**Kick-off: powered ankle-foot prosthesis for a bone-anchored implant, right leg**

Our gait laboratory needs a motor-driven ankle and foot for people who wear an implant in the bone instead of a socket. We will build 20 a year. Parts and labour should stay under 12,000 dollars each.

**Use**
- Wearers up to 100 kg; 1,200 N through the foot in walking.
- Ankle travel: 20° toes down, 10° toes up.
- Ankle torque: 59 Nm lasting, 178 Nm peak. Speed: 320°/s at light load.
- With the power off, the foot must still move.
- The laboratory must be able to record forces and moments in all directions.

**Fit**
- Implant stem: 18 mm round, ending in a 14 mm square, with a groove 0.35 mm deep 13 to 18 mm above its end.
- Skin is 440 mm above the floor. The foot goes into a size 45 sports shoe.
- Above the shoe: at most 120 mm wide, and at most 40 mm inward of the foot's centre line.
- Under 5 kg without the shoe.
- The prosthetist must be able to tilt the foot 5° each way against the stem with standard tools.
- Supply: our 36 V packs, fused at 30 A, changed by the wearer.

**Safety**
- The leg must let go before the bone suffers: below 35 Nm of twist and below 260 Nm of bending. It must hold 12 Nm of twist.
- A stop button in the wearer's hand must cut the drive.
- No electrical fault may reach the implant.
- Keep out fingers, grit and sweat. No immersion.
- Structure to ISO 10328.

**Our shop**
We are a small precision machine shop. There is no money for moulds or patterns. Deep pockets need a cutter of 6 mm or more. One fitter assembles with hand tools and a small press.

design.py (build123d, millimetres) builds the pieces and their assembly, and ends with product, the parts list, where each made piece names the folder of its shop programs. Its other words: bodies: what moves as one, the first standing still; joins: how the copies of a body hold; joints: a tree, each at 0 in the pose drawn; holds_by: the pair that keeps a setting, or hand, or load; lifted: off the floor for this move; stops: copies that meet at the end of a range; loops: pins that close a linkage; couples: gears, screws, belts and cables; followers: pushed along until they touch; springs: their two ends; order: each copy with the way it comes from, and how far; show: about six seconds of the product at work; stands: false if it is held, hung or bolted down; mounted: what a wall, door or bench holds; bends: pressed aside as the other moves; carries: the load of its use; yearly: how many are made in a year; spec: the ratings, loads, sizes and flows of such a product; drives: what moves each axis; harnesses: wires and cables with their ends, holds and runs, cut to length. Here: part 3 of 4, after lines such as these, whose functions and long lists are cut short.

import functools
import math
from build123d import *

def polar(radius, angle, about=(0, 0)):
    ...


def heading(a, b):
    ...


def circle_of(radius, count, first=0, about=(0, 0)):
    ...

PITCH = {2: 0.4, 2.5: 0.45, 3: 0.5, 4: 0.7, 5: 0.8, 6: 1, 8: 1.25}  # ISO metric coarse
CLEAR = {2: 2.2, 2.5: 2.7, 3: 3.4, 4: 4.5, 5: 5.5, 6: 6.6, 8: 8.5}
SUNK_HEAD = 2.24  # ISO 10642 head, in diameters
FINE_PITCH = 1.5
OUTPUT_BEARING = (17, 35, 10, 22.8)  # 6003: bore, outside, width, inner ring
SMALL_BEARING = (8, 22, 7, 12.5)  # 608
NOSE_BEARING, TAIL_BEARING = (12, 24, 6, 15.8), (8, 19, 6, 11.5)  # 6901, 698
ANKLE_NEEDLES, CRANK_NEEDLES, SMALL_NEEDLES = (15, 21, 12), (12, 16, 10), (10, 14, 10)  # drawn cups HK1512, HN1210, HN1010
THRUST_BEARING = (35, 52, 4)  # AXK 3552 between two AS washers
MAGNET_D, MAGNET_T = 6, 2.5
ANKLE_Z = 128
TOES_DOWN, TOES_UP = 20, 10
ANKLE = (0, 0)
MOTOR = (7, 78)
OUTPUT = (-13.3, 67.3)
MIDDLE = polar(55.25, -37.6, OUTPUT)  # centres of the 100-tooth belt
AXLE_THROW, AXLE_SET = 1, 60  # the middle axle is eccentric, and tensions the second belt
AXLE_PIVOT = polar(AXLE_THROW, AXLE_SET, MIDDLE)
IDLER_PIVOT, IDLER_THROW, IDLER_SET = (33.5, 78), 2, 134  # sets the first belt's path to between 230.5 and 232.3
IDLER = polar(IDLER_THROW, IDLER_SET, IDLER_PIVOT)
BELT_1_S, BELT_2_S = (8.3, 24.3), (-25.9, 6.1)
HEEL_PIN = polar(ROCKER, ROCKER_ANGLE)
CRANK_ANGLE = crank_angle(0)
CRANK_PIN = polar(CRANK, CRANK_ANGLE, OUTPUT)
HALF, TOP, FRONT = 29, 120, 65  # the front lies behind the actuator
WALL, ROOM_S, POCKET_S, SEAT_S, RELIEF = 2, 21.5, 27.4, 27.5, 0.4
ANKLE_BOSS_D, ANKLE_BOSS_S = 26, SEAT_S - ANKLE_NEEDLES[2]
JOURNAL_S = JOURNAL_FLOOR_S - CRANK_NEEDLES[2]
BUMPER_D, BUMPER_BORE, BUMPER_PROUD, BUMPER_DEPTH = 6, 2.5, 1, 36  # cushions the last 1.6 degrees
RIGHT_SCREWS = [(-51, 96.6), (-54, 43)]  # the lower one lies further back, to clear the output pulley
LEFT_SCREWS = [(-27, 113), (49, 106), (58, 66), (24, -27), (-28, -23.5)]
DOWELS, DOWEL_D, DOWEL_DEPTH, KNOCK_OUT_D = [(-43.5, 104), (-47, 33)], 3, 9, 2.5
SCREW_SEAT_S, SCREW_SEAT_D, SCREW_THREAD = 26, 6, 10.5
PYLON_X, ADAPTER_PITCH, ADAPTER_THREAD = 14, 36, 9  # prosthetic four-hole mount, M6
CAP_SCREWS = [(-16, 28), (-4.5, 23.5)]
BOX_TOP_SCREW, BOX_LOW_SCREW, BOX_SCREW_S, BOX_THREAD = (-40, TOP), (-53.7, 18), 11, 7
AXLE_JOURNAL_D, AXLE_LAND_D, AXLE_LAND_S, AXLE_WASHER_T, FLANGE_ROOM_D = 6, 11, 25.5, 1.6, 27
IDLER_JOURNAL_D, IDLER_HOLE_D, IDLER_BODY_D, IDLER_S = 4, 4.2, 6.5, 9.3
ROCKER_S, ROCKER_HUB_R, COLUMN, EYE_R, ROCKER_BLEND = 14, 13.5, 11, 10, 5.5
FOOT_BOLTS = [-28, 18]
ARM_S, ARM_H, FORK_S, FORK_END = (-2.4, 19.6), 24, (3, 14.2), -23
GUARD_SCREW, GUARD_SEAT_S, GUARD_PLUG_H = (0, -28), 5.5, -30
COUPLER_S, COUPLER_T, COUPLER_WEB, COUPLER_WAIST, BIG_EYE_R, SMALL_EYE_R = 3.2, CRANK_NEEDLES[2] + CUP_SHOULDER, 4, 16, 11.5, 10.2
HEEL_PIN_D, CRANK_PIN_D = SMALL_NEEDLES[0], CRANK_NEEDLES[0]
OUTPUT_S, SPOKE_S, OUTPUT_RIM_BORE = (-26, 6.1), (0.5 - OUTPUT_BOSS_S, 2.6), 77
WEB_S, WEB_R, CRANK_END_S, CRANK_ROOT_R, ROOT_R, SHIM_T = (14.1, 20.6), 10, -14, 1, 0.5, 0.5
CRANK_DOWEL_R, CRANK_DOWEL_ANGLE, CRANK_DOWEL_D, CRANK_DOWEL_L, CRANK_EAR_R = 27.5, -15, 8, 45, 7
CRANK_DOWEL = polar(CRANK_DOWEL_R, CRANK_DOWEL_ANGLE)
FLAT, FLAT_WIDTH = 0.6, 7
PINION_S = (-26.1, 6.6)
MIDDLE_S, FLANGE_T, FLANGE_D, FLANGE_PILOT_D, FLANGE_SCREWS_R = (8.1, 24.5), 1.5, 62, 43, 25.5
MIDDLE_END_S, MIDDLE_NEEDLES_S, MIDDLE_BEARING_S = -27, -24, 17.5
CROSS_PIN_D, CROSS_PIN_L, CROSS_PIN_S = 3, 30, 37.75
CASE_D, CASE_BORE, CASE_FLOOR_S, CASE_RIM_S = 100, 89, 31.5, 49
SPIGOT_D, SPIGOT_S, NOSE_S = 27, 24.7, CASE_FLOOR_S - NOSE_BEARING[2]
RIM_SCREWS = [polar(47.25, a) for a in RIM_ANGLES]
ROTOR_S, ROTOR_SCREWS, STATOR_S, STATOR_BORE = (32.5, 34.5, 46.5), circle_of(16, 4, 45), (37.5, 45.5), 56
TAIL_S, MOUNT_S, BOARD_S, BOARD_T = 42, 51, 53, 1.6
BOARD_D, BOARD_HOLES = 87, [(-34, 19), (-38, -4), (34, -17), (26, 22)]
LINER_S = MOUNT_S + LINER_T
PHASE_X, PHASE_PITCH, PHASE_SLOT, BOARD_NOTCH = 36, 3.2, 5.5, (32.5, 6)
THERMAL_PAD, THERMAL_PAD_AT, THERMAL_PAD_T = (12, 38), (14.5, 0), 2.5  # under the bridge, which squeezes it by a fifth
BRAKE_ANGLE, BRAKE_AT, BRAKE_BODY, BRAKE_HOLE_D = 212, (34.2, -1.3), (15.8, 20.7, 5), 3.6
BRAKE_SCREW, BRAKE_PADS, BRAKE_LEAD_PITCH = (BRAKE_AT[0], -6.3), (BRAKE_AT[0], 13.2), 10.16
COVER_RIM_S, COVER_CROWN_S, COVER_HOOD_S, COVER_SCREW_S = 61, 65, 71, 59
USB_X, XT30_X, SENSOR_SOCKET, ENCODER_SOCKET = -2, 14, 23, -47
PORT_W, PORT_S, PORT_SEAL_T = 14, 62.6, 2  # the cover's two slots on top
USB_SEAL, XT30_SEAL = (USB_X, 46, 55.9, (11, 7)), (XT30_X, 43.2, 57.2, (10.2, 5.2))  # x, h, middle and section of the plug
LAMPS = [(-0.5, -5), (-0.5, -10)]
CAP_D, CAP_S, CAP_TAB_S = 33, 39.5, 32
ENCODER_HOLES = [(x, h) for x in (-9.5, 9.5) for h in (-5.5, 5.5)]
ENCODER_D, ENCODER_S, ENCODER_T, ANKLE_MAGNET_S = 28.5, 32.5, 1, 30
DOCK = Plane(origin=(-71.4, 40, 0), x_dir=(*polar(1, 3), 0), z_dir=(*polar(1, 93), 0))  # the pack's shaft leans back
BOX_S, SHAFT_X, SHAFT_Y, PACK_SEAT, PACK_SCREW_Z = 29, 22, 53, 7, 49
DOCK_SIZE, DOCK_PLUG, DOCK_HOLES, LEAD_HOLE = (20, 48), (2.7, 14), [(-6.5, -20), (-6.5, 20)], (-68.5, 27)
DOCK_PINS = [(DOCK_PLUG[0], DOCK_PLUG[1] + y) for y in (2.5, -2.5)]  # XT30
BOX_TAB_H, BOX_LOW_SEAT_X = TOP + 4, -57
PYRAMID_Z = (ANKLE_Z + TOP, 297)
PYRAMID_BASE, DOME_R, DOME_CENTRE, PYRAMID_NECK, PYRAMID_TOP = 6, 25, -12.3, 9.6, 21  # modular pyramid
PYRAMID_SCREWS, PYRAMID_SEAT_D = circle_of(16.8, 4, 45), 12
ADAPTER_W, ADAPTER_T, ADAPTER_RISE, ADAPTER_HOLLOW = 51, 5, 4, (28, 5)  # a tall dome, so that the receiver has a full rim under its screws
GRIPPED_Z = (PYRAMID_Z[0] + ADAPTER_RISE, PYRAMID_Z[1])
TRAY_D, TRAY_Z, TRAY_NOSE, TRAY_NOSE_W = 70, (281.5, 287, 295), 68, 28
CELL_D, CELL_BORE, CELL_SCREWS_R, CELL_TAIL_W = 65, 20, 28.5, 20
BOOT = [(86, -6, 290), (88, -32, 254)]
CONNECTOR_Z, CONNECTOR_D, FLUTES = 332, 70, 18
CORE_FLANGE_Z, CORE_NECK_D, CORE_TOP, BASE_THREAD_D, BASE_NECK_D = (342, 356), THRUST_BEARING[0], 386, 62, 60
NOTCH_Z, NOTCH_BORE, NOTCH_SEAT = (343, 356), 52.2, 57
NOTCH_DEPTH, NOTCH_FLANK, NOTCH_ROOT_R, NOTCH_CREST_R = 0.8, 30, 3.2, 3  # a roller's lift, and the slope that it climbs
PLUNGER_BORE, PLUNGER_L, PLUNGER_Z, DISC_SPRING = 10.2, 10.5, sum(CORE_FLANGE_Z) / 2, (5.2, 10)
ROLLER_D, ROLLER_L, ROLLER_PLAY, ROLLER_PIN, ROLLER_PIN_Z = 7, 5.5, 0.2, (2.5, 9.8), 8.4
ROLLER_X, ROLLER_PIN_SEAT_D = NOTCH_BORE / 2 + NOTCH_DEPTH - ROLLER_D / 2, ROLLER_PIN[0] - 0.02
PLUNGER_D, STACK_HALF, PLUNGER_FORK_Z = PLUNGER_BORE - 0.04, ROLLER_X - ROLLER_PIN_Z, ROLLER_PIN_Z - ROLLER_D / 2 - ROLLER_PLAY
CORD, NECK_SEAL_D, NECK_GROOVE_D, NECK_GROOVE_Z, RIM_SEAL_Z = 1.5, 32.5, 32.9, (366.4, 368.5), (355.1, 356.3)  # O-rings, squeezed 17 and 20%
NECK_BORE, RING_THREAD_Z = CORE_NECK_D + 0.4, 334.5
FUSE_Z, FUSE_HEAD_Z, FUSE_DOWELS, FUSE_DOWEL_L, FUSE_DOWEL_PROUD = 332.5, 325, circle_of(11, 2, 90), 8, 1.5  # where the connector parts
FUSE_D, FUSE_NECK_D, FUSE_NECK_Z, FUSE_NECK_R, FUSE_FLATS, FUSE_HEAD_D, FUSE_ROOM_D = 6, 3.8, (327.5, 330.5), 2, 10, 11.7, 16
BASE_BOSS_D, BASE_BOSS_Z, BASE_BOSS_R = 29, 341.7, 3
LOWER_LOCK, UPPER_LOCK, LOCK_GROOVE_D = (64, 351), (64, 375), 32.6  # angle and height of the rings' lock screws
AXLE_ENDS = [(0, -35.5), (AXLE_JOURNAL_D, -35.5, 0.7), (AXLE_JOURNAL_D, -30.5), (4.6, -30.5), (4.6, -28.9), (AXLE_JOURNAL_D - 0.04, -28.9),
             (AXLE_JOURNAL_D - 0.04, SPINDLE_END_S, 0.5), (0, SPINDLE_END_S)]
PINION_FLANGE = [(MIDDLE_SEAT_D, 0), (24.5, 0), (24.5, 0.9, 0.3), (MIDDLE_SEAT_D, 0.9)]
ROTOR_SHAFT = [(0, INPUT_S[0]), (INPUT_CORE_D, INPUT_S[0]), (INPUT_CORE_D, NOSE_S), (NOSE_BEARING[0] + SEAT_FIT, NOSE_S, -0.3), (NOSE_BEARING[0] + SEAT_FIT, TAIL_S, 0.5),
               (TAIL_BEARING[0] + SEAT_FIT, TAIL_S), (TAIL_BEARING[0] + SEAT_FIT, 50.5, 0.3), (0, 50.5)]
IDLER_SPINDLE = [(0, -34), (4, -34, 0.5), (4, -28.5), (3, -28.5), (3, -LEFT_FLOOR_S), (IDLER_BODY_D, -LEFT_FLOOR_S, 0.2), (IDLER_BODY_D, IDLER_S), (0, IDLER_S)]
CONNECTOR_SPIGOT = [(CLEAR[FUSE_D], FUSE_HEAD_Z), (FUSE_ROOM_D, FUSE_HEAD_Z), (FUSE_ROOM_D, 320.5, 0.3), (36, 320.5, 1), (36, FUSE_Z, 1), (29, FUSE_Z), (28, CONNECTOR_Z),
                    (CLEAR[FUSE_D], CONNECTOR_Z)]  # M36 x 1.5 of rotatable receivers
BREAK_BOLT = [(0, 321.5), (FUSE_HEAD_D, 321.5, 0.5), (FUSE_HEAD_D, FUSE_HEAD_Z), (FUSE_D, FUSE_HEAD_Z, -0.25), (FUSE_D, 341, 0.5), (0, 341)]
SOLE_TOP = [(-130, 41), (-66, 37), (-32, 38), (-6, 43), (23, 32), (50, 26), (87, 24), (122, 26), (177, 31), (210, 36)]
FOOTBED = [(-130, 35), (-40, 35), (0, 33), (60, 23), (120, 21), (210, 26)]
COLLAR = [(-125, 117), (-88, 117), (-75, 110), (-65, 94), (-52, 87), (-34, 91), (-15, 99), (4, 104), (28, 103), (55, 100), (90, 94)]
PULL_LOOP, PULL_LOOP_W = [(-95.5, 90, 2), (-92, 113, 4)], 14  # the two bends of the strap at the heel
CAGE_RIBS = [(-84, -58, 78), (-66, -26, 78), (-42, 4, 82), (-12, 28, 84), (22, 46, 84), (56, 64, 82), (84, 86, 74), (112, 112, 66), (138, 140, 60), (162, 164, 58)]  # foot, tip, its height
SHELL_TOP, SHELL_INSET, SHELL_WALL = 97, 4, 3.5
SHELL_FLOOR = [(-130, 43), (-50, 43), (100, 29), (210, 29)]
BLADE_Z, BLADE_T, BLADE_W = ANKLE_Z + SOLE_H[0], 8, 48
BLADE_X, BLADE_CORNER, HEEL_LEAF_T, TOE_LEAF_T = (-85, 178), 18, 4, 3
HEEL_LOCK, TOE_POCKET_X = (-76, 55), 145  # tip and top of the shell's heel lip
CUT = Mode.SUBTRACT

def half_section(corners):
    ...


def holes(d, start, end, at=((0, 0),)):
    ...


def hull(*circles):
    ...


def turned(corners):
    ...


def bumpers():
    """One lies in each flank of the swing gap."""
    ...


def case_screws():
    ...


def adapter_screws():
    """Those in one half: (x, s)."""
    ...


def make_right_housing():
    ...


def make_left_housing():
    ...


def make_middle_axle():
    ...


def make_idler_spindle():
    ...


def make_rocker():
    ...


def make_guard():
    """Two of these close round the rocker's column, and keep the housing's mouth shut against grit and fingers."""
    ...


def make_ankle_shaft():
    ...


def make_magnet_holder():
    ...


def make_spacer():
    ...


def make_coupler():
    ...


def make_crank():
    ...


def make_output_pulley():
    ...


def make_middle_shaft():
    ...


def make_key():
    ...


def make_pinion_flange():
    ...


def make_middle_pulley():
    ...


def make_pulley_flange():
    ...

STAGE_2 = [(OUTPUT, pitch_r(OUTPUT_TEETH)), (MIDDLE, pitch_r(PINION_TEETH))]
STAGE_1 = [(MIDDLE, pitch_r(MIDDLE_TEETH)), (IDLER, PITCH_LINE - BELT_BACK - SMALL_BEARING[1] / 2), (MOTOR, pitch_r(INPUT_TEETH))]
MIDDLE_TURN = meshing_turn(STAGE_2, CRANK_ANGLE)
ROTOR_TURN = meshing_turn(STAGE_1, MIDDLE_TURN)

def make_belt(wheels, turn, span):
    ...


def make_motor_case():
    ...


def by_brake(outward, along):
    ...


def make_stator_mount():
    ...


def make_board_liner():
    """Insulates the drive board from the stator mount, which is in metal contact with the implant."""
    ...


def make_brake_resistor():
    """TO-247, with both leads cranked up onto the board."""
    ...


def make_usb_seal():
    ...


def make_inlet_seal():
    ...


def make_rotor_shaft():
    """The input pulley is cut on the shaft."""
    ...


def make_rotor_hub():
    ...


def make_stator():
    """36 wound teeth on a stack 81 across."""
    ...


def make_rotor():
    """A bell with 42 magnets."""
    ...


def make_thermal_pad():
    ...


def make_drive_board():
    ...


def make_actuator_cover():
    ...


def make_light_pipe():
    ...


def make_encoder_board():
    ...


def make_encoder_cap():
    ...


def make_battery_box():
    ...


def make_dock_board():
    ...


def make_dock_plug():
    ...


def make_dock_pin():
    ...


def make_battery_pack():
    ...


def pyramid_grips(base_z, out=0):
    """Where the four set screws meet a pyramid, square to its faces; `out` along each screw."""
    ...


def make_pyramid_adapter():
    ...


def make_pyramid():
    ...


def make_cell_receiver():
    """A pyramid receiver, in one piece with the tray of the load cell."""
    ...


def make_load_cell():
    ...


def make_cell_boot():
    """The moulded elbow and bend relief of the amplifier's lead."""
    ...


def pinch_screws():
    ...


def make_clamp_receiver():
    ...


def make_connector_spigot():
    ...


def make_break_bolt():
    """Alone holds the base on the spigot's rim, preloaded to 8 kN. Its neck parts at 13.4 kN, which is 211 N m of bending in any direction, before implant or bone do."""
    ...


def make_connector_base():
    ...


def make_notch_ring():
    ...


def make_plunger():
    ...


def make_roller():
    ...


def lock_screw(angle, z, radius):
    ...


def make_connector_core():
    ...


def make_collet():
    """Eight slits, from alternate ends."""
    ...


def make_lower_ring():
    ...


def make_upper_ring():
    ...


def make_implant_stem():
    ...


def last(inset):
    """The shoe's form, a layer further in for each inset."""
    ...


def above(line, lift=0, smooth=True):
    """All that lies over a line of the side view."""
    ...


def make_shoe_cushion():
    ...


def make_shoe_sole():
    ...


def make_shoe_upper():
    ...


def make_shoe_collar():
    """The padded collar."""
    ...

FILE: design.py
def make_shoe_cage():
    """The mudguard, with the ribs that rise from it."""
    with BuildPart() as part:
        with BuildSketch(Plane.XZ):
            with BuildLine():
                low, high = Spline(*SOLE_TOP), Spline(*[(x, z + (14 if x < 0 else 9)) for x, z in SOLE_TOP])
                Line(low @ 0, high @ 0)
                Line(low @ 1, high @ 1)
            make_face()
            for foot, tip, z in CAGE_RIBS:
                root = min(SOLE_TOP, key=lambda p: abs(p[0] - foot))[1] + 5
                width = 9 if foot < 30 else 3.5
                bend = ((2 * foot + tip) / 3, (root + z) / 2)
                Polygon((foot - width, root), (foot + width, root), (bend[0] + width / 2.5, bend[1]), (tip + 1, z), (tip - 1, z), (bend[0] - width / 2.5, bend[1]), align=None)
            Polygon((-128, 46), (-90, 46), (-92, 75), (-85, 104), (-128, 104), align=None)  # heel counter
        extrude(amount=70, both=True)
        add(last(-1.2), mode=Mode.INTERSECT)
        with BuildSketch(Plane.XZ):
            add(hull(*PULL_LOOP))
            add(hull(*[(x, z, radius - 1.2) for x, z, radius in PULL_LOOP]), mode=CUT)
        extrude(amount=PULL_LOOP_W / 2, both=True)
        add(last(0), mode=CUT)
    return part.part


def make_shoe_tongue():
    rows = [(95, 68, 23), (112, 70, 29), (125, 73, 31), (138, 74, 29), (148, 75, 20)]  # height, front, half width
    with BuildPart() as part:
        for z, front, half in rows:
            with BuildSketch(Plane.XY.offset(z)):
                SlotArc(Edge.make_three_point_arc((front - 2.5 - half / 3.5, -half), (front - 2.5, 0), (front - 2.5 - half / 3.5, half)), 5)
        loft()
        add(above(COLLAR), mode=Mode.INTERSECT)
    return part.part


def make_shoe_lace():
    eyelets = [(78, 94), (87, 88), (97, 82), (108, 77), (120, 72), (133, 68)]
    with BuildPart() as part:
        for k, (a, b) in enumerate(zip(eyelets, eyelets[1:])):
            for way in (1, -1):
                start, end = Vector(a[0] - 5, 15 * way, a[1] + 1), Vector(b[0] - 5, -15 * way, b[1] + 1)
                with Locations(Plane(origin=(start + end) / 2 + Vector(2, 0, 1 + 0.4 * way + 0.1 * k), x_dir=end - start, z_dir=(a[1] - b[1], 0, b[0] - a[0])).location):
                    Box((end - start).length + 3, 5, 2.4)
    return part.part


def blade_plan(z):
    with BuildSketch(Plane.XY.offset(z)) as sketch:
        with Locations((sum(BLADE_X) / 2, 0)):
            RectangleRounded(BLADE_X[1] - BLADE_X[0], BLADE_W, BLADE_CORNER)
    return sketch.sketch


def make_foot_shell():
    """The blade's toe goes into a pocket, and its heel snaps under a lip."""
    heel, toe = SHELL_FLOOR[0][1], SHELL_FLOOR[-1][1]
    with BuildPart() as hollow:
        add(last(SHELL_INSET + SHELL_WALL) & above(SHELL_FLOOR, smooth=False))
        split(bisect_by=Plane.YZ.offset(TOE_POCKET_X), keep=Keep.BOTTOM)
        with Locations((HEEL_LOCK[0], 0, HEEL_LOCK[1])):
            Box(40, 100, 40, align=(Align.MAX, Align.CENTER, Align.MAX), mode=CUT)
    with BuildPart() as part:
        add(last(SHELL_INSET) & above(FOOTBED))
        split(bisect_by=Plane.XY.offset(SHELL_TOP), keep=Keep.BOTTOM)
        add(hollow.part, mode=CUT)
        for z, thickness, x, keep in ((heel, HEEL_LEAF_T, HEEL_LOCK[0], Keep.BOTTOM), (toe, TOE_LEAF_T, TOE_POCKET_X, Keep.TOP)):
            extrude(blade_plan(z).split(Plane.YZ.offset(x), keep), thickness, dir=(0, 0, 1), mode=CUT)
    return part.part

def make_carbon_foot():
    """A low forefoot blade with a heel leaf under it and a split toe."""
    under, heel, toe = BLADE_Z - BLADE_T, SHELL_FLOOR[0][1], SHELL_FLOOR[-1][1]
    with BuildPart() as part:
        with BuildSketch(Plane.XZ):
            with BuildLine():
                Polyline((28, under), (-42, under), (-42, BLADE_Z), (28, BLADE_Z))
                Spline((28, BLADE_Z), (80, 52), (140, toe + TOE_LEAF_T), tangents=[(1, 0), (1, 0)])
                Polyline((140, toe + TOE_LEAF_T), (BLADE_X[1], toe + TOE_LEAF_T), (BLADE_X[1], toe), (140, toe))
                Spline((140, toe), (100, 35), (70, 42), (0, 48), (-65, heel), tangents=[(-1, 0), (-1, 0)])
                Polyline((-65, heel), (BLADE_X[0], heel), (BLADE_X[0], heel + HEEL_LEAF_T), (-65, heel + HEEL_LEAF_T))
                Spline((-65, heel + HEEL_LEAF_T), (0, 53), (66, 50), tangents=[(1, 0), (1, -0.15)])
                Spline((66, 50), (28, under), tangents=[(-1, 0.55), (-1, 0)])
            make_face()
        extrude(amount=BLADE_W, both=True)
        extrude(blade_plan(0), ANKLE_Z, mode=Mode.INTERSECT)
        with Locations((135, 0, toe)):
            Box(80, 3, 50, mode=CUT)
        holes(CLEAR[8], under, BLADE_Z, [(x, 0) for x in FOOT_BOLTS])
        holes(17, toe, under - 4, [(x, 0) for x in FOOT_BOLTS])
    return part.part


# ---------------------------------------------------------------- standard parts
CAP_HEAD = {2: 3.8, 2.5: 4.5, 3: 5.5, 4: 7}
BUTTON_HEAD = {2.5: (4.7, 1.4), 3: (5.7, 1.65), 8: (14, 4.4)}


def screw(d, length, head, key):
    """A shank under a head given as corners, with a hexagon socket."""
    with BuildPart() as part:
        revolve(half_section([(0, -length), (d, -length, 0.1 * d), *head, (0, head[-1][1])]), Axis.Z)
        with BuildSketch(Plane.XY.offset(head[-1][1])):
            RegularPolygon(key / 2, 6, major_radius=False)
        extrude(amount=-0.4 * d, mode=CUT)
    return part.part


def make_cap_screw(d, length):
    return screw(d, length, [(d, 0), (CAP_HEAD[d], 0), (CAP_HEAD[d], d, 0.08 * d)], 0.8 * d)


def make_sunk_screw(d, length):
    return screw(d, length, [(d, (1 - SUNK_HEAD) * d / 2), (SUNK_HEAD * d, 0)], 0.63 * d)


def make_button_screw(d, length):
    across, high = BUTTON_HEAD[d]
    return screw(d, length, [(d, 0), (across, 0), (across, 0.2 * high), (0.8 * across, 0.65 * high), (0.45 * across, high)], 0.62 * d)


def make_set_screw(d, length):
    return screw(d, length, [(d, 0)], d / 2)


def make_tapping_screw(length):
    return turned([(0, -length), (0.4, -length), (2.2, 1.76 - length), (2.2, 0), (4.2, 0), (4.2, 1.8, 0.7), (0, 1.8)])


def make_nut(d, across, high):
    with BuildPart() as part:
        with BuildSketch():
            RegularPolygon(across / 2, 6, major_radius=False)
        extrude(amount=high)
        holes(d, 0, high)
    return part.part


def make_lock_nut(d, across, metal, high):
    with BuildPart() as part:
        add(make_nut(d, across, metal))
        revolve(half_section([(d, metal), (across - 0.3, metal), (across - 0.3, high, 0.4), (d, high)]), Axis.Z)
    return part.part


def make_o_ring(bore):
    with BuildPart() as part:
        Torus((bore + CORD) / 2, CORD / 2)
    return part.part


def make_ring(bore, outside, width, edge=0.1):
    return turned([(bore, 0, edge), (outside, 0, edge), (outside, width, edge), (bore, width, edge)])


def make_pin(d, length, edge=0.3):
    return turned([(0, 0), (d, 0, edge), (d, length, edge), (0, length)])


def make_needle_bearing(bore, outside, width):
    """A drawn cup; its needles run on the hardened shaft."""
    return make_ring(bore + 0.04, outside, width, 0.5)


def make_thrust_bearing(bore, outside, width):
    """The washer that turns, and the cage on the washer that stands."""
    return make_ring(bore + 0.1, outside, 1, 0.3), turned([(bore + 0.1, 1), (outside, 1), (outside, width, 0.3), (bore + 0.1, width)])


def make_spring_pin(d, length):
    # drawn as fitted, with its slot shut; free, it is 0.3 to 0.5 over size
    return make_ring(0.6 * d, d + 0.04, length, 0.2)


def make_bearing(bore, outside, width, split):
    """Inner and outer ring."""
    return (turned([(bore, 0, 0.3), (split, 0), (split, width), (bore, width, 0.3)]),
            turned([(split + 0.1, 0), (outside, 0, 0.3), (outside, width, 0.3), (split + 0.1, width)]))


# ---------------------------------------------------------------- places
SIDE = Plane(origin=(0, 0, ANKLE_Z), x_dir=(1, 0, 0), z_dir=(0, -1, 0))
PYLON = Pos(PYLON_X, 0, 0)
PACK = SIDE.location * DOCK.location
OVER = Rot(180, 0, 0)


def side(p=ANKLE, s=0, turn=0):
    return SIDE.location * Pos(*p, s) * Rot(0, 0, turn)


def spot(p, s=0):
    """A point of the side view in the product's frame."""
    return [p[0], -s, ANKLE_Z + p[1]]


def on_motor(x, h):
    return MOTOR[0] + x, MOTOR[1] + h


def pylon(z, p=(0, 0)):
    return PYLON * Pos(*p, z)


if __name__ == "__main__":
    output_inner, output_outer = make_bearing(*OUTPUT_BEARING)
    small_inner, small_outer = make_bearing(*SMALL_BEARING)
    nose_inner, nose_outer = make_bearing(*NOSE_BEARING)
    tail_inner, tail_outer = make_bearing(*TAIL_BEARING)
    ankle_needles, crank_needles, small_needles = [make_needle_bearing(*size) for size in (ANKLE_NEEDLES, CRANK_NEEDLES, SMALL_NEEDLES)]
    thrust_washer, thrust_cage = make_thrust_bearing(*THRUST_BEARING)
    both_sides = [side() * OVER, side()]
    small_seats = [side(MIDDLE, MIDDLE_BEARING_S), side(IDLER, IDLER_S), side(IDLER, IDLER_S + SMALL_BEARING[2])]
    thrust_seats = [pylon(CORE_FLANGE_Z[0]) * OVER, pylon(CORE_FLANGE_Z[1])]
    guards = [side(), side() * Rot(0, 180, 0)]
    crank, middle, rotor = side(OUTPUT, 0, CRANK_ANGLE), side(MIDDLE, 0, MIDDLE_TURN), side(MOTOR, 0, ROTOR_TURN)
    flanges = [middle * Pos(0, 0, MIDDLE_S[0]) * OVER, middle * Pos(0, 0, MIDDLE_S[1])]
    forward = Rot(0, 90, 0)
    plungers = [pylon(PLUNGER_Z) * Rot(0, 90 * way, 0) * Pos(0, 0, STACK_HALF) for way in (1, -1)]
    guard, spacer, flange, plunger, roller, shim = make_guard(), make_spacer(), make_pulley_flange(), make_plunger(), make_roller(), make_ring(14, 20, SHIM_T)
    bumper, board_spacer = make_ring(BUMPER_BORE, BUMPER_D, 2 * ROCKER_S), make_ring(CLEAR[2.5], 6, BOARD_S - LINER_S)
    roller_pin, fuse_dowel = make_pin(*ROLLER_PIN), make_pin(DOWEL_D + 0.01, FUSE_DOWEL_L)
    magnet, dowel, light_pipe, washer = make_pin(MAGNET_D, MAGNET_T, 0.15), make_pin(DOWEL_D + 0.01, 16), make_light_pipe(), make_ring(8.4, 16, 1.6)
    cap_m2x16, cap_m2_5x6, cap_m3x8, cap_m3x10, cap_m3x35 = [make_cap_screw(*size) for size in ((2, 16), (2.5, 6), (3, 8), (3, 10), (3, 35))]
    sunk_m2x5, sunk_m2_5x8, sunk_m3x8, sunk_m4x12, sunk_m5x14, sunk_m6x12 = [make_sunk_screw(*size) for size in ((2, 5), (2.5, 8), (3, 8), (4, 12), (5, 14), (6, 12))]
    button_m8x20, grub_m8x14, tapper, dock_pin = make_button_screw(8, 20), make_set_screw(8, 14), make_tapping_screw(6.5), make_dock_pin()
    assembly = Compound(children=[
        side() * make_left_housing(),  # Left housing-1
        side() * make_right_housing(),  # Right housing-1
        *[side(p, -8) * dowel for p in DOWELS],  # Dowel
        *[side(p, SCREW_SEAT_S) * cap_m3x35 for p in RIGHT_SCREWS],  # Housing screw
        *[side(p, -SCREW_SEAT_S) * OVER * cap_m3x35 for p in LEFT_SCREWS],  # Housing screw
        *[place * Pos(0, 0, ANKLE_BOSS_S) * ankle_needles for place in both_sides],  # Ankle bearing
        side(OUTPUT, -SEAT_S) * output_outer,  # Output bearing outer ring-1
        side(OUTPUT, -SEAT_S) * output_inner,  # Output bearing inner ring-1
        *[seat * crank_needles for seat in (side(OUTPUT, JOURNAL_S), side(CRANK_PIN, COUPLER_S))],  # Crank needle bearing
        *[seat * small_needles for seat in (side(HEEL_PIN, COUPLER_S), side(MIDDLE, MIDDLE_NEEDLES_S))],  # Small needle bearing
        *[seat * small_outer for seat in small_seats],  # Small bearing outer ring
        *[seat * small_inner for seat in small_seats],  # Small bearing inner ring
        side(MIDDLE, 0, AXLE_SET) * make_middle_axle(),  # Middle axle-1
        side(AXLE_PIVOT, -HALF) * OVER * make_ring(6.4, 12, AXLE_WASHER_T),  # Axle washer-1
        side(AXLE_PIVOT, -HALF - AXLE_WASHER_T) * OVER * make_nut(6, 10, 3),  # Axle nut-1
        side(IDLER_PIVOT, 0, IDLER_SET) * make_idler_spindle(),  # Idler spindle-1
        side(IDLER_PIVOT, -HALF) * OVER * make_nut(4, 7, 3.2),  # Idler nut-1
        side() * make_rocker(),  # Rocker-1
        *[place * guard for place in guards],  # Guard
        side(GUARD_SCREW, GUARD_SEAT_S) * make_cap_screw(3, 16),  # Guard screw-1
        side(GUARD_SCREW, -GUARD_SEAT_S) * OVER * make_lock_nut(3, 5.5, 2.4, 4),  # Guard nut-1
        *[side(p, -ROCKER_S) * bumper for p in bumpers()],  # Bumper
        side() * make_ankle_shaft(),  # Ankle shaft-1
        side((ANKLE_NEEDLES[0] / 2 - FLAT + 5, 0)) * forward * make_set_screw(4, 5),  # Shaft set screw-1
        side() * make_magnet_holder(),  # Magnet holder-1
        *[place * Pos(0, 0, ROCKER_S) * spacer for place in both_sides],  # Spacer
        side(HEEL_PIN, ARM_S[0]) * make_pin(HEEL_PIN_D + 0.01, ARM_S[1] - ARM_S[0], 0.6),  # Heel pin-1
        side(CRANK_PIN, COUPLER_S, heading(CRANK_PIN, HEEL_PIN)) * make_coupler(),  # Coupler-1
        *[seat * shim for seat in (side(CRANK_PIN, SPOKE_S[1]), side(OUTPUT, WEB_S[1]))],  # Crank shim
        crank * make_crank(),  # Crank-1
        crank * Pos(*CRANK_DOWEL, WEB_S[1] - CRANK_DOWEL_L) * make_pin(CRANK_DOWEL_D + 0.01, CRANK_DOWEL_L, 0.8),  # Crank dowel-1
        crank * make_output_pulley(),  # Output pulley-1
        middle * make_middle_shaft(),  # Middle shaft-1
        middle * make_key(),  # Key-1
        middle * Pos(0, 0, PINION_S[0] - PINION_FLANGE[2][1]) * make_pinion_flange(),  # Pinion flange-1
        middle * make_middle_pulley(),  # Middle pulley-1
        *[place * flange for place in flanges],  # Pulley flange
        *[place * Pos(*p, FLANGE_T) * sunk_m2x5 for place in flanges for p in circle_of(FLANGE_SCREWS_R, 3)],  # Flange screw
        side() * make_belt(STAGE_1, MIDDLE_TURN, BELT_1_S),  # First belt-1
        side() * make_belt(STAGE_2, CRANK_ANGLE, BELT_2_S),  # Second belt-1
        side(MOTOR) * make_motor_case(),  # Motor case-1
        *[side(p, CASE_FLOOR_S) * sunk_m3x8 for p in case_screws()],  # Case screw
        side(MOTOR, NOSE_S) * nose_outer,  # Nose bearing outer ring-1
        side(MOTOR, NOSE_S) * nose_inner,  # Nose bearing inner ring-1
        rotor * make_rotor_shaft(),  # Rotor shaft-1
        side(MOTOR, TAIL_S) * tail_outer,  # Tail bearing outer ring-1
        side(MOTOR, TAIL_S) * tail_inner,  # Tail bearing inner ring-1
        rotor * make_rotor_hub(),  # Rotor hub-1
        rotor * Pos(-CROSS_PIN_L / 2, 0, CROSS_PIN_S) * forward * make_spring_pin(CROSS_PIN_D, CROSS_PIN_L),  # Cross pin-1
        rotor * make_rotor(),  # Rotor-1
        *[rotor * Pos(*p, ROTOR_S[0]) * OVER * sunk_m2_5x8 for p in ROTOR_SCREWS],  # Rotor screw
        side(MOTOR, ROTOR_SHAFT[-1][1] - MAGNET_T) * magnet,  # Encoder magnet-1
        side(ANKLE, ANKLE_MAGNET_S - MAGNET_T) * magnet,  # Encoder magnet-2
        side(MOTOR) * make_stator(),  # Stator-1
        side(MOTOR) * make_stator_mount(),  # Stator mount-1
        side(MOTOR, MOUNT_S) * make_board_liner(),  # Board liner-1
        *[side(on_motor(*p), LINER_S) * board_spacer for p in BOARD_HOLES],  # Board spacer
        side(on_motor(*THERMAL_PAD_AT), MOUNT_S) * make_thermal_pad(),  # Thermal pad-1
        side(MOTOR, BOARD_S) * make_drive_board(),  # Drive board-1
        *[side(on_motor(*p), BOARD_S + BOARD_T) * cap_m2_5x6 for p in BOARD_HOLES],  # Board screw
        side(MOTOR, MOUNT_S, BRAKE_ANGLE) * make_brake_resistor(),  # Brake resistor-1
        side(on_motor(*by_brake(*BRAKE_SCREW)), MOUNT_S + BRAKE_BODY[2]) * cap_m3x8,  # Resistor screw-1
        side(MOTOR) * make_actuator_cover(),  # Actuator cover-1
        side(on_motor(*USB_SEAL[:2]), (LINER_S + PORT_S) / 2) * Rot(-90, 0, 0) * make_usb_seal(),  # USB seal-1
        side(on_motor(*XT30_SEAL[:2]), (LINER_S + PORT_S) / 2) * Rot(-90, 0, 0) * make_inlet_seal(),  # Inlet seal-1
        *[side(on_motor(*p), COVER_CROWN_S) * light_pipe for p in LAMPS],  # Light pipe
        *[side(on_motor(*p), COVER_SCREW_S) * cap_m2x16 for p in RIM_SCREWS],  # Rim screw
        side() * make_encoder_cap(),  # Encoder cap-1
        side(ANKLE, ENCODER_S + ENCODER_T) * OVER * make_encoder_board(),  # Encoder board-1
        *[side(p, ENCODER_S) * OVER * tapper for p in ENCODER_HOLES],  # Encoder screw
        *[side(p, CAP_TAB_S) * sunk_m2_5x8 for p in CAP_SCREWS],  # Cap screw
        side() * make_battery_box(),  # Battery box-1
        *[side((BOX_TOP_SCREW[0], BOX_TAB_H), way * BOX_SCREW_S) * Rot(-90, 0, 0) * cap_m3x10 for way in (-1, 1)],  # Box screw
        *[side((BOX_LOW_SEAT_X, BOX_LOW_SCREW[1]), way * BOX_SCREW_S) * Rot(0, -90, 0) * cap_m3x8 for way in (-1, 1)],  # Box foot screw
        PACK * make_dock_board(),  # Dock board-1
        PACK * make_dock_plug(),  # Dock plug-1
        *[PACK * Pos(*p) * dock_pin for p in DOCK_PINS],  # Dock contact
        *[PACK * Pos(*p, BOARD_T) * tapper for p in DOCK_HOLES],  # Dock screw
        PACK * make_battery_pack(),  # Battery pack-1
        PACK * Pos(-13.4, 0, PACK_SCREW_Z) * Rot(0, -90, 0) * turned([(4, 0), (5, 0), (5, -4), (4, -4)]),  # Insert-1
        PACK * Pos(-13, 0, PACK_SCREW_Z) * Rot(0, -90, 0) * make_set_screw(4, 6),  # Pack set screw-1
        pylon(PYRAMID_Z[0]) * make_pyramid_adapter(),  # Pyramid adapter-1
        *[Pos(x, way * s, PYRAMID_Z[0] + ADAPTER_T) * sunk_m6x12 for x, s in adapter_screws() for way in (-1, 1)],  # Adapter screw
        pylon(PYRAMID_Z[1]) * make_pyramid(),  # Pyramid-1
        *[pylon(PYRAMID_Z[1] + PYRAMID_BASE, p) * sunk_m5x14 for p in PYRAMID_SCREWS],  # Pyramid screw
        *[PYLON * place * grub_m8x14 for z in GRIPPED_Z for place in pyramid_grips(z, 14)],  # Alignment screw
        PYLON * make_cell_receiver(),  # Cell receiver-1
        pylon(TRAY_Z[1]) * make_load_cell(),  # Load cell-1
        Location() * make_cell_boot(),  # Load cell boot-1
        *[pylon(TRAY_Z[0], p) * OVER * sunk_m4x12 for p in circle_of(CELL_SCREWS_R, 6, 30)],  # Cell screw
        pylon(PYRAMID_Z[1]) * make_clamp_receiver(),  # Clamp receiver-1
        *[pylon(PYRAMID_Z[1]) * place * make_cap_screw(4, 10) for place in pinch_screws()],  # Pinch screw
        PYLON * make_connector_spigot(),  # Connector spigot-1
        *[pylon(FUSE_Z + FUSE_DOWEL_PROUD - FUSE_DOWEL_L, p) * fuse_dowel for p in FUSE_DOWELS],  # Spigot dowel
        PYLON * make_break_bolt(),  # Break bolt-1
        PYLON * make_connector_base(),  # Connector base-1
        PYLON * make_notch_ring(),  # Notch ring-1
        PYLON * make_connector_core(),  # Connector core-1
        *[place * plunger for place in plungers],  # Plunger
        *[place * Pos(-ROLLER_L / 2, 0, ROLLER_PIN_Z) * forward * roller for place in plungers],  # Roller
        *[place * Pos(-ROLLER_PIN[1] / 2, 0, ROLLER_PIN_Z) * forward * roller_pin for place in plungers],  # Roller pin
        pylon(sum(NECK_GROOVE_Z) / 2) * make_o_ring(NECK_SEAL_D),  # Neck seal-1
        pylon(sum(RIM_SEAL_Z) / 2) * make_o_ring(NOTCH_SEAT),  # Rim seal-1
        pylon(PLUNGER_Z, (-STACK_HALF, 0)) * forward * make_ring(5, DISC_SPRING[1], SHIM_T),  # Release shim-1
        pylon(PLUNGER_Z, (SHIM_T - STACK_HALF, 0)) * forward * make_ring(*DISC_SPRING, 2 * STACK_HALF - SHIM_T),  # Disc spring stack-1
        *[seat * thrust_washer for seat in thrust_seats],  # Thrust bearing washer
        *[seat * thrust_cage for seat in thrust_seats],  # Thrust bearing cage
        PYLON * make_lower_ring(),  # Lower ring-1
        PYLON * lock_screw(*LOWER_LOCK, BASE_NECK_D / 2 + 3) * make_set_screw(3, 3),  # Lower lock screw-1
        PYLON * make_collet(),  # Collet-1
        PYLON * make_upper_ring(),  # Upper ring-1
        PYLON * lock_screw(*UPPER_LOCK, LOCK_GROOVE_D / 2 + 16) * make_set_screw(5, 16),  # Upper lock screw-1
        PYLON * make_implant_stem(),  # Implant stem-1
        Location() * make_carbon_foot(),  # Carbon foot-1
        *[Pos(x, 0, BLADE_Z - BLADE_T - 1.6) * washer for x in FOOT_BOLTS],  # Foot washer
        *[Pos(x, 0, BLADE_Z - BLADE_T - 1.6) * OVER * button_m8x20 for x in FOOT_BOLTS],  # Foot bolt
        Location() * make_foot_shell(),  # Foot shell-1
        Location() * make_shoe_sole(),  # Shoe sole-1
        Location() * make_shoe_cushion(),  # Shoe air cushion-1
        Location() * make_shoe_upper(),  # Shoe upper-1
        Location() * make_shoe_cage(),  # Shoe cage-1
        Location() * make_shoe_collar(),  # Shoe collar-1
        Location() * make_shoe_tongue(),  # Shoe tongue-1
        Location() * make_shoe_lace(),  # Shoe lace-1
    ])


# ---------------------------------------------------------------- product


def copies(name, last_one, first=1):
    return [f"{name}-{k}" for k in range(first, last_one + 1)]


def rings(name, k=1):
    return [f"{name} bearing outer ring-{k}", f"{name} bearing inner ring-{k}"]


def thrust_bearing(k):
    return [f"Thrust bearing cage-{k}", f"Thrust bearing washer-{k}"]


def put(names, way, travel=40):
    return {"put": [names] if isinstance(names, str) else names, "from": list(way), "travel": travel}


def way_of(place):
    return tuple(place.z_axis.direction)


def thread(d, start, end, male=False, pitch=None):
    return {"male": male, "d": d, "pitch": pitch or PITCH[d], "from": list(start), "to": list(end)}


def fine_thread(d, low, high, male=False):
    return thread(d, (0, 0, low), (0, 0, high), male, FINE_PITCH)


def along(place, start, end):
    return [tuple((place * Pos(0, 0, z)).position) for z in (start, end)]


def radial(angle):
    x, z = polar(1, angle)
    return x, 0, z


RIGHT, LEFT, ABOVE, BELOW, AHEAD, BEHIND = (0, -1, 0), (0, 1, 0), (0, 0, 1), (0, 0, -1), (1, 0, 0), (-1, 0, 0)
AL, AL_SOFT, STAINLESS, HARD_STAINLESS = "aluminium 7075-T6", "aluminium 6061-T6", "stainless steel 303", "stainless steel 420"
STEEL, RACEWAY, TOUGH_STAINLESS = "alloy steel 42CrMo4", "case-hardening steel 16MnCr5", "stainless steel 17-4PH"
BLACK, SLATE = "#15161c anodised aluminium", "#2b3342 anodised aluminium"
MADE = {
    "Left housing": (AL, BLACK), "Right housing": (AL, BLACK), "Middle axle": (RACEWAY, "blackened steel"), "Idler spindle": (STAINLESS, "stainless steel"),
    "Rocker": (AL, BLACK), "Guard": ("PA12", "#1b1a20 plastic"), "Ankle shaft": (RACEWAY, "blackened steel"), "Magnet holder": (AL_SOFT, "aluminium"),
    "Spacer": ("phosphor bronze", "bronze"), "Coupler": (AL, BLACK), "Crank": (RACEWAY, "blackened steel"), "Output pulley": (AL, "aluminium"),
    "Middle shaft": (STEEL, "steel"), "Pinion flange": (STAINLESS, "stainless steel"), "Middle pulley": (AL, "aluminium"), "Pulley flange": ("aluminium 5052-H32", "aluminium"),
    "Motor case": (AL_SOFT, BLACK), "Stator mount": (AL_SOFT, BLACK), "Rotor shaft": (STAINLESS, "stainless steel"), "Rotor hub": (AL, "aluminium"),
    "Thermal pad": ("silicone", "grey rubber"), "Drive board": ("FR4", "green plastic"), "Encoder board": ("FR4", "green plastic"), "Dock board": ("FR4", "green plastic"),
    "Actuator cover": ("PA12", "#1b1a20 plastic"), "Encoder cap": ("PA12", "white plastic"), "Battery box": ("PA12", "#22252b plastic"),
    "Cell receiver": (AL, "aluminium"), "Pyramid": (TOUGH_STAINLESS, "stainless steel"), "Connector base": (AL, "aluminium"),
    "Notch ring": (HARD_STAINLESS, "stainless steel"), "Connector core": (AL, SLATE), "Plunger": (STAINLESS, "stainless steel"),
    "Collet": (HARD_STAINLESS, "stainless steel"), "Lower ring": (AL, SLATE), "Upper ring": (AL_SOFT, SLATE),
    "Roller": (HARD_STAINLESS, "stainless steel"), "Connector spigot": (AL, "aluminium"), "Break bolt": (TOUGH_STAINLESS, "stainless steel"),
    "Board liner": ("PC", "black plastic"), "USB seal": ("rubber NBR", "black rubber"), "Inlet seal": ("rubber NBR", "black rubber"),
}
MADE_THREADS = {
    "Middle axle": [thread(6, (AXLE_THROW, 0, AXLE_ENDS[1][1]), (AXLE_THROW, 0, AXLE_ENDS[2][1]), True)],
    "Idler spindle": [thread(4, (0, 0, IDLER_SPINDLE[1][1]), (0, 0, IDLER_SPINDLE[2][1]), True)],
    "Connector spigot": [fine_thread(36, CONNECTOR_SPIGOT[3][1], FUSE_Z, True)],
    "Break bolt": [thread(FUSE_D, (0, 0, BREAK_BOLT[-1][1]), (0, 0, CONNECTOR_Z), True)],
    "Connector base": [thread(FUSE_D, (0, 0, FUSE_Z), (0, 0, BASE_BOSS_Z)), fine_thread(BASE_THREAD_D, FUSE_Z, 343, True)],
    "Lower ring": [fine_thread(BASE_THREAD_D, RING_THREAD_Z, 345)],
    "Connector core": [fine_thread(CORE_NECK_D, 378, CORE_TOP, True)],
    "Upper ring": [fine_thread(CORE_NECK_D, 378.5, 385)],
}
# adapter, pyramid and cell screws are of class 10.9, and the encoder magnets are magnetised across their diameter
STANDARD = {
    "Dowel": "ISO2338 3x16", "Crank dowel": "ISO2338 8x45", "Housing screw": "ISO4762 M3x35", "Box foot screw": "ISO4762 M3x8", "Guard screw": "ISO4762 M3x16",
    "Guard nut": "ISO10511 M3", "Spigot dowel": "ISO2338 3x8", "Neck seal": "ORING 32.5x1.5", "Rim seal": "ORING 57x1.5",
    "Box screw": "ISO4762 M3x10", "Resistor screw": "ISO4762 M3x8", "Rim screw": "ISO4762 M2x16", "Pinch screw": "ISO4762 M4x10",
    "Foot bolt": "ISO7380 M8x20", "Foot washer": "ISO7089 M8", "Flange screw": "ISO10642 M2x5", "Rotor screw": "ISO10642 M2.5x8", "Cap screw": "ISO10642 M2.5x8",
    "Case screw": "ISO10642 M3x8", "Cell screw": "ISO10642 M4x12", "Pyramid screw": "ISO10642 M5x14", "Adapter screw": "ISO10642 M6x12",
    "Shaft set screw": "ISO4026 M4x5", "Lower lock screw": "ISO4026 M3x3", "Upper lock screw": "ISO4026 M5x16", "Alignment screw": "ISO4026 M8x14",
    "Axle washer": "ISO7089 M6", "Axle nut": "ISO4035 M6", "Idler nut": "ISO4032 M4", "Insert": "INSERT M4x4",
    "Encoder screw": "TAPPING 2.2x6.5", "Dock screw": "TAPPING 2.2x6.5", "Encoder magnet": "MAGNET 6x2.5",
    **{f"{name} bearing {ring} ring": f"BEARING {size}" for name, size in (("Output", 6003), ("Small", 608), ("Nose", 6901), ("Tail", 698)) for ring in ("inner", "outer")},
}
BRIGHT = ["Housing screw", "Rim screw", "Alignment screw", "Pinch screw", "Lower lock screw", "Upper lock screw"]
MOTOR_KIT = "frameless outer-rotor brushless motor 87 x 15, 36 slots, 42 poles, 36 V, 100 rpm/V, 0.095 Nm/A, 15 A rated, 44 A peak"  # amperes in the leads
LOAD_CELL = "six-axis load cell 65 x 10 with CAN amplifier, 12 V 0.5 W"
SHOE = "sports shoe, size 45"
THRUST_UNIT = "axial needle bearing AXK 3552 with two washers AS 3552, 35 x 52 x 4"


def bought(name, material, finish, grams, **more):
    return {"bought": name, "material": material, "finish": finish, "grams": grams, **more}


SHOE_PIECES = {
    "Shoe sole": bought(SHOE, "foam", "white plastic", 190, prop=True),
    "Shoe air cushion": bought(SHOE, "TPU", "#1a8fb0 plastic", 40, prop=True),
    "Shoe upper": bought(SHOE, "fabric", "#dddde6 plastic", 90, prop=True),
    "Shoe cage": bought(SHOE, "TPU", "#141a6e plastic", 25, prop=True),
    "Shoe collar": bought(SHOE, "foam", "black rubber", 10, prop=True),
    "Shoe tongue": bought(SHOE, "foam", "black rubber", 10, prop=True),
    "Shoe lace": bought(SHOE, "fabric", "black rubber", 5, prop=True),
}
SHOE_COPIES = [f"{name}-1" for name in SHOE_PIECES]
BOUGHT = {
    "Ankle bearing": bought("drawn cup needle bearing HK1512, 15 x 21 x 12, static rating 9.4 kN", "steel", "steel", 11),  # carries 3.9 kN at most
    "Crank needle bearing": bought("full-complement drawn cup needle bearing HN1210, 12 x 16 x 10, static rating 13 kN", "steel", "steel", 5.5),  # 4.9 kN
    "Small needle bearing": bought("full-complement drawn cup needle bearing HN1010, 10 x 14 x 10, static rating 11 kN", "steel", "steel", 4.6),  # 4.9 kN
    "Thrust bearing washer": bought(THRUST_UNIT, "steel", "steel", 9),
    "Thrust bearing cage": bought(THRUST_UNIT, "steel", "steel", 19),
    "Crank shim": bought("shim ring DIN 988 14 x 20 x 0.5", "steel", "steel", 0.6),
    "Release shim": bought("stainless shim ring DIN 988 5 x 10 x 0.5", "stainless steel", "stainless steel", 0.23),
    "Heel pin": bought("hardened dowel pin ISO 8734 10 m6 x 22", "steel", "steel", 13.5),

    "Roller pin": bought("hardened stainless needle roller DIN 5402 2.5 x 9.8", "stainless steel", "stainless steel", 0.4),
    "Bumper": bought("hollow polyurethane rubber cord 6 x 2.5, 85 Shore A, 28 long", "rubber", "black rubber", 0.8),
    "Board screw": bought("PEEK socket cap screw M2.5 x 6", "PEEK", "#c9b999 plastic", 0.06, threads=[thread(2.5, (0, 0, 0), (0, 0, -6), True)]),
    "Board spacer": bought("nylon spacer 2.7 x 6 x 1.5", "PA6", "white plastic", 0.04),
    "Brake resistor": bought("thick-film power resistor 6.8 ohm, TO-247, for 140 W on a heat sink, back insulated to 2.5 kV", "ceramic", "black plastic", 6),
    "Cross pin": bought("slotted spring pin ISO 8752 3 x 30", "spring steel", "blackened steel", 1),
    "Key": bought("parallel key DIN 6885 A 3 x 3 x 8", "steel", "steel", 0.5),
    # both belts are slit to width from stock sleeves by their supplier
    "First belt": bought("toothed belt 231-3MGT-16, 77 teeth, glass cord", "rubber CR", "black rubber", 10),
    "Second belt": bought("toothed belt 300-3MGT-32, 100 teeth, glass cord", "rubber CR", "black rubber", 25.5),
    "Stator": bought(MOTOR_KIT, "steel", "copper", 135),
    "Rotor": bought(MOTOR_KIT, "steel", "blackened steel", 70),
    "Light pipe": bought("light pipe 3 x 4 with a flat head", "PC", "white plastic", 0.03),
    "Battery pack": bought("lithium polymer battery pack 36 V 1 Ah with protection circuit, 30 A fuse, thermistor and XT30 socket", "ABS", "#26272e plastic", 250),
    "Pack set screw": bought("nylon set screw M4 x 6", "PA6", "grey plastic", 0.1, threads=[thread(4, (0, 0, 0), (0, 0, -6), True)]),
    "Dock plug": bought("XT30UPB-M board plug", "PA6", "#e8c020 plastic", 0.4),
    "Dock contact": bought("XT30UPB-M board plug", "brass", "brass", 0.3),
    "Pyramid adapter": bought("four-hole prosthetic pyramid adapter, 25 high, titanium Ti-6Al-4V, tested to ISO 10328 for 150 kg", "titanium", "blackened steel", 85),
    "Clamp receiver": bought("rotatable prosthetic pyramid receiver M36 x 1.5, titanium Ti-6Al-4V", "titanium", "stainless steel", 115, threads=[
        fine_thread(36, 22.5, 35), *[thread(8, *along(p, 14.5, 5)) for p in pyramid_grips(0)], *[thread(4, *along(p, -4.6, -11)) for p in pinch_screws()]]),
    "Load cell": bought(LOAD_CELL, "stainless steel", "stainless steel", 187, threads=[
        *[thread(4, (*p, 0), (*p, 7.5)) for p in circle_of(CELL_SCREWS_R, 6, 30)], *[thread(5, (*p, 10), (*p, 1)) for p in PYRAMID_SCREWS]]),
    "Load cell boot": bought(LOAD_CELL, "PVC", "black rubber", 3),
    "Disc spring stack": bought("disc spring stack DIN 2093 A 10 x 5.2 x 0.5, stainless, 18 nests of three, free length 31.5, 265 N/mm", "stainless spring steel 301", "stainless steel", 12),
    "Implant stem": bought("osseointegration implant abutment, nitrided titanium, supplied surgically", "titanium", "brass", 76),
    "Carbon foot": bought("low-profile carbon-fibre prosthetic foot, size 29", "carbon fibre composite", "black plastic", 220),
    "Foot shell": bought("polyurethane shell of that foot, with toe pocket and heel lock, size 29", "foam", "#dcae7c plastic", 210),
    **SHOE_PIECES,
}

PLUNGERS = [("front", 1), ("rear", -1)]

# Rails
#   +36V       battery pack, with its own 30 A fuse, then the dock board's 12 A time-lag fuse; 10 A without end, 30 A peak;
#              the bridge makes of it 15 A without end and 44 A peak in the motor's leads; what the pack refuses of the
#              braking current, up to 285 W, goes into a chopped resistor on the stator mount
#   +12V       step-down converter on the drive board, 0.6 A; load cell and stop loop
#   +12V_GATE  +12V back from the stop loop; feeds the three gate drivers, so that an open loop cuts the drive
#   +5V, +3V3  step-down converter and regulator on the drive board, 0.6 A; controller, encoders, inertial unit, CAN
# Loads and sensors
#   motor          three half bridges, pads J5 to J7, harness Phases
#   motor encoder  AS5048A under the drive board, SPI, no cable
#   joint encoder  AS5048B on the encoder board, I2C at J4, harness Joint encoder
#   load cell      its own amplifier, CAN and +12V at J3, harness Tether
#   stop button    normally closed, in the wearer's hand; loop at J3, harness Tether
#   computer       isolated USB at J2, harness Tether
# The housing is in metal contact with the implant, so the drive board is varnished and stands on a liner, plastic spacers and plastic screws.
# Stop button and computer are carried by the wearer; the tether ends open
PHASES = [("U", "yellow", 1), ("V", "blue", 0), ("W", "white", -1)]


def by_motor(radius, angle, s):
    return spot(polar(radius, angle, MOTOR), s)


def drive_socket(ref, angle, **more):
    return {"board": "Drive board-1", "ref": ref, "out": radial(angle), **more}


HARNESSES = [
    {"name": "Phases", "after": "Board screw-1",
     "ends": {**{f"coil {p}": {"on": "Stator-1", "by": "lead", "at": spot(on_motor(PHASE_X, k * PHASE_PITCH), STATOR_S[1] + 1.7), "out": RIGHT} for p, _, k in PHASES},
              **{f"pad {p}": {"board": "Drive board-1", "ref": f"J{6 - k}", "out": RIGHT} for p, _, k in PHASES}},
     "runs": [[f"coil {p}", 31, f"pad {p}"] for p, _, k in PHASES],
     "wires": [[f"PHASE_{p}", f"coil {p}.1", f"pad {p}.1", f"AWG14 {colour} PTFE", 15] for p, colour, _ in PHASES]},
    {"name": "Battery", "after": "Insert-1",
     "ends": {"dock": {"board": "Dock board-1", "ref": "J2"}, "inlet": drive_socket("J1", 90, fitted_in_place=True, after="@battery box")},
     "holds": {"potting": {"by": "glue", "on": "Battery box-1", "at": spot(LEAD_HOLE, 26), "along": RIGHT, "after": "Dock screw-1"},
               **{name: {"by": "tape", "on": "Motor case-1", "at": by_motor(53, angle, 38), "along": radial(angle + 90), "after": "@battery box"}
                  for name, angle in (("low tape", -32), ("high tape", 0))}},
     "runs": [["dock", 27, "potting", 146, [-56, -37, 157], [-33, -37, 154], [-4, -38, 149], [26, -37, 148], [42, -37, 160], "low tape"],
              ["low tape", 30, "high tape", 136, [64, -40, 236], [65, -43, 251], [57, -48, 271], [42, -54, 288], [28, -57, 286], [21, -57, 270], "inlet"]],
     "wires": [["+36V", "dock.1", "inlet.2", "AWG16 red silicone", 10], ["GND", "dock.2", "inlet.1", "AWG16 black silicone", 10]]},
    {"name": "Joint encoder", "after": "Cap screw-1",
     "ends": {"sensor": {"board": "Encoder board-1", "ref": "J1", "out": ABOVE, "after": "Encoder board-1"}, "drive": drive_socket("J4", ENCODER_SOCKET)},
     "runs": [{"via": ["sensor", 107, [2, -31.3, 145.3], [11, -32, 144.5], [24, -34, 135], [39, -34, 132], [56, -38, 137], [56, -50, 148], "drive"], "cover": "red sleeve"}],
     "wires": [[net, f"sensor.{k}", f"drive.{k}", f"AWG30 {colour} PTFE", 0.02] for k, (net, colour) in enumerate((("+3V3", "red"), ("GND", "black"), ("SDA", "white"), ("SCL", "yellow")), 1)]},
    {"name": "Tether", "after": "Board screw-1",
     "ends": {"usb": drive_socket("J2", 90, after="@connector"), "io": drive_socket("J3", SENSOR_SOCKET),
              "cell": {"on": "Load cell boot-1", "by": "lead", "at": BOOT[1], "out": tuple((Vector(BOOT[1]) - Vector(BOOT[0])).normalized()), "after": "@load cell"},
              "wearer": {"by": "open", "at": [49, -28, 440], "out": BELOW}},
     "holds": {"tape": {"by": "tape", "on": "Lower ring-1", "at": [*polar(CONNECTOR_D / 2 + 4.5, -40, (PYLON_X, 0)), 352], "along": ABOVE, "after": "@connector"}},
     "runs": [["usb", 112, [5, -56, 300], [12, -52, 322], [34, -34, 336], "tape"],
              {"via": ["io", 170, [75, -55, 237], [88, -42, 258], [90, -33, 276], [73, -30, 296], [51, -29, 323], "tape"], "cover": "twisted"},
              {"via": ["io", 62, [72, -55, 233], [84, -44, 239], "cell"], "cover": "twisted"},
              {"via": ["tape", 89, "wearer"], "cover": "spiral"}],
     "wires": [["+12V", "io.5", "wearer.1", "AWG26 red silicone", 0.1], ["+12V_GATE", "io.6", "wearer.2", "AWG26 black silicone", 0.1],
               *[[net, f"io.{k}", f"cell.{k}", f"AWG26 {colour} silicone", 0.05] for k, (net, colour) in enumerate((("+12V", "red"), ("GND", "black"), ("CAN_H", "red"), ("CAN_L", "brown")), 1)]],
     "cables": [{"kind": "black USB cable", "d": 3.8, "from": "usb", "to": "wearer", "amps": 0.1}]},
]

product = {
    "name": "Powered ankle-foot prosthesis",
    "yearly": 20,
    "pieces": {
        **{name: {"folder": name.lower().replace(" ", "_"), "material": material, "finish": finish, **({"threads": MADE_THREADS[name]} if name in MADE_THREADS else {})}
           for name, (material, finish) in MADE.items()},
        **{name: {"bought": size, **({"finish": "stainless steel"} if name in BRIGHT else {})} for name, size in STANDARD.items()},
        **BOUGHT,
    },
    "bodies": {
        "shank": ["Left housing-1", "Right housing-1"],
        "foot": ["Rocker-1", *copies("Guard", 2), "Guard screw-1", "Guard nut-1", "Ankle shaft-1", "Shaft set screw-1", *copies("Spacer", 2), "Heel pin-1", "Magnet holder-1",
                 "Encoder magnet-2", "Carbon foot-1", *copies("Foot washer", 2), *copies("Foot bolt", 2), "Foot shell-1", *SHOE_COPIES],
        "coupler": ["Coupler-1", "Crank needle bearing-2", "Small needle bearing-1"],
        "crank": ["Crank-1", "Output pulley-1", "Crank dowel-1", *copies("Crank shim", 2), "Output bearing inner ring-1"],
        "middle shaft": ["Middle shaft-1", "Key-1", "Pinion flange-1", "Middle pulley-1", *copies("Pulley flange", 2), *copies("Flange screw", 6),
                         "Small needle bearing-2", "Small bearing outer ring-1"],
        "idler": copies("Small bearing outer ring", 3, 2),
        "rotor": ["Rotor shaft-1", "Rotor-1", "Rotor hub-1", *copies("Rotor screw", 4), "Cross pin-1", "Encoder magnet-1", "Nose bearing inner ring-1", "Tail bearing inner ring-1"],
        "stem": ["Implant stem-1", "Connector core-1", "Collet-1", "Upper ring-1", "Upper lock screw-1", "Neck seal-1", "Disc spring stack-1", *copies("Thrust bearing washer", 2)],
        "front plunger": ["Plunger-1", "Roller pin-1"],
        "rear plunger": ["Plunger-2", "Roller pin-2", "Release shim-1"],
        "front roller": ["Roller-1"],
        "rear roller": ["Roller-2"],
    },
    # steel screws go in with medium threadlocker, which also seals the break bolt's thread; the needle bearings and the twist release
    # are packed with grease, the brake resistor lies on heat paste, and the housing's joints close on neutral-curing silicone
    "joins": [
        *[[d, "Left housing-1", "press"] for d in copies("Dowel", 2)],
        ["Ankle bearing-1", "Left housing-1", "press"], ["Ankle bearing-2", "Right housing-1", "press"],
        ["Output bearing inner ring-1", "Output pulley-1", "press"],
        ["Crank needle bearing-1", "Right housing-1", "press"], ["Crank needle bearing-2", "Coupler-1", "press"],
        ["Small needle bearing-1", "Coupler-1", "press"], ["Small needle bearing-2", "Middle shaft-1", "press"],
        ["Small bearing outer ring-1", "Middle pulley-1", "press"], ["Small bearing inner ring-1", "Middle axle-1", "press"],
        *[[ring, "Idler spindle-1", "press"] for ring in copies("Small bearing inner ring", 3, 2)],
        ["Nose bearing inner ring-1", "Rotor shaft-1", "press"], ["Tail bearing inner ring-1", "Rotor shaft-1", "press"],
        ["Ankle shaft-1", "Rocker-1", "press"], *[[spacer, "Ankle shaft-1", "press"] for spacer in copies("Spacer", 2)], ["Heel pin-1", "Rocker-1", "press"],
        ["Crank-1", "Output pulley-1", "press"], ["Crank dowel-1", "Crank-1", "press"],
        ["Pinion flange-1", "Middle shaft-1", "press"], ["Middle pulley-1", "Middle shaft-1", "press"],
        ["Rotor hub-1", "Rotor shaft-1", "glue"], ["Cross pin-1", "Rotor shaft-1", "press"], ["Stator-1", "Stator mount-1", "glue"],
        ["Encoder magnet-1", "Rotor shaft-1", "glue"], ["Encoder magnet-2", "Magnet holder-1", "glue"], ["Magnet holder-1", "Ankle shaft-1", "glue"],
        *[[pipe, "Actuator cover-1", "glue"] for pipe in copies("Light pipe", 2)],
        *[[pin, "Dock board-1", "solder"] for pin in copies("Dock contact", 2)],
        ["Thermal pad-1", "Stator mount-1", "glue"], ["Brake resistor-1", "Drive board-1", "solder"],
        ["USB seal-1", "Actuator cover-1", "glue"], ["Inlet seal-1", "Actuator cover-1", "glue"],
        *[[d, "Connector spigot-1", "press"] for d in copies("Spigot dowel", 2)], *[[f"Roller pin-{k}", f"Plunger-{k}", "press"] for k in (1, 2)],
        ["Insert-1", "Battery box-1", "press"],  # the knurled insert is melted in
        ["Notch ring-1", "Connector base-1", "press"], ["Collet-1", "Upper ring-1", "snap"],
        ["Collet-1", "Implant stem-1", "clamp"],  # the upper ring drives the slit collet down the core's taper
        ["Collet-1", "Implant stem-1", "snap"],  # the bead clicks into the stem's groove
        ["Foot shell-1", "Carbon foot-1", "snap"],
        ["Load cell boot-1", "Load cell-1", "glue"], ["Shoe tongue-1", "Shoe collar-1", "sew"],  # both come so; the boot is moulded on
    ],
    "joints": [
        {"name": "ankle", "type": "hinge", "on": "shank", "moves": "foot", "at": spot(ANKLE), "axis": RIGHT, "range": [-TOES_DOWN, TOES_UP], "lifted": True},
        {"name": "crank", "type": "hinge", "on": "shank", "moves": "crank", "at": spot(OUTPUT), "axis": RIGHT},
        {"name": "heel pin", "type": "hinge", "on": "foot", "moves": "coupler", "at": spot(HEEL_PIN, 10), "axis": RIGHT},
        {"name": "middle shaft", "type": "hinge", "on": "shank", "moves": "middle shaft", "at": spot(MIDDLE), "axis": RIGHT},
        {"name": "idler", "type": "hinge", "on": "shank", "moves": "idler", "at": spot(IDLER, 13), "axis": RIGHT},
        {"name": "rotor", "type": "hinge", "on": "shank", "moves": "rotor", "at": spot(MOTOR, 35), "axis": RIGHT},
        # on its two needle bearings the connector lets go at about 17 N m of twist, loaded or not, to spare the bone; the shim is
        # chosen for the wearer. In bending the break bolt gives first
        {"name": "twist release", "type": "hinge", "on": "shank", "moves": "stem", "at": [PYLON_X, 0, PLUNGER_Z], "axis": ABOVE, "holds_by": ["Roller-1", "Notch ring-1"]},
        *[{"name": f"{name} plunger", "type": "slide", "on": "stem", "moves": f"{name} plunger", "at": [PYLON_X + way * (STACK_HALF + 2), 0, PLUNGER_Z], "axis": [way, 0, 0],
           "range": [-NOTCH_DEPTH, 0]} for name, way in PLUNGERS],
        *[{"name": f"{name} roller", "type": "hinge", "on": f"{name} plunger", "moves": f"{name} roller", "at": [PYLON_X + way * ROLLER_X, 0, PLUNGER_Z], "axis": ABOVE}
          for name, way in PLUNGERS],
    ],
    "loops": [{"between": ["coupler", "crank"], "at": spot(CRANK_PIN, 10), "axis": RIGHT}],
    "couples": [
        {"follows": "middle shaft", "drive": "crank", "between": ["Middle shaft-1", "Output pulley-1"], "belt": "Second belt-1"},
        {"follows": "rotor", "drive": "middle shaft", "between": ["Rotor shaft-1", "Middle pulley-1"], "belt": "First belt-1"},
        {"follows": "idler", "drive": "rotor", "between": ["Small bearing outer ring-2", "Rotor shaft-1"], "belt": "First belt-1", "crossed": True},
    ],
    "followers": [{"joint": f"{name} plunger", "between": [f"Roller-{k}", "Notch ring-1"], "toward": 1} for k, (name, _) in enumerate(PLUNGERS, 1)],
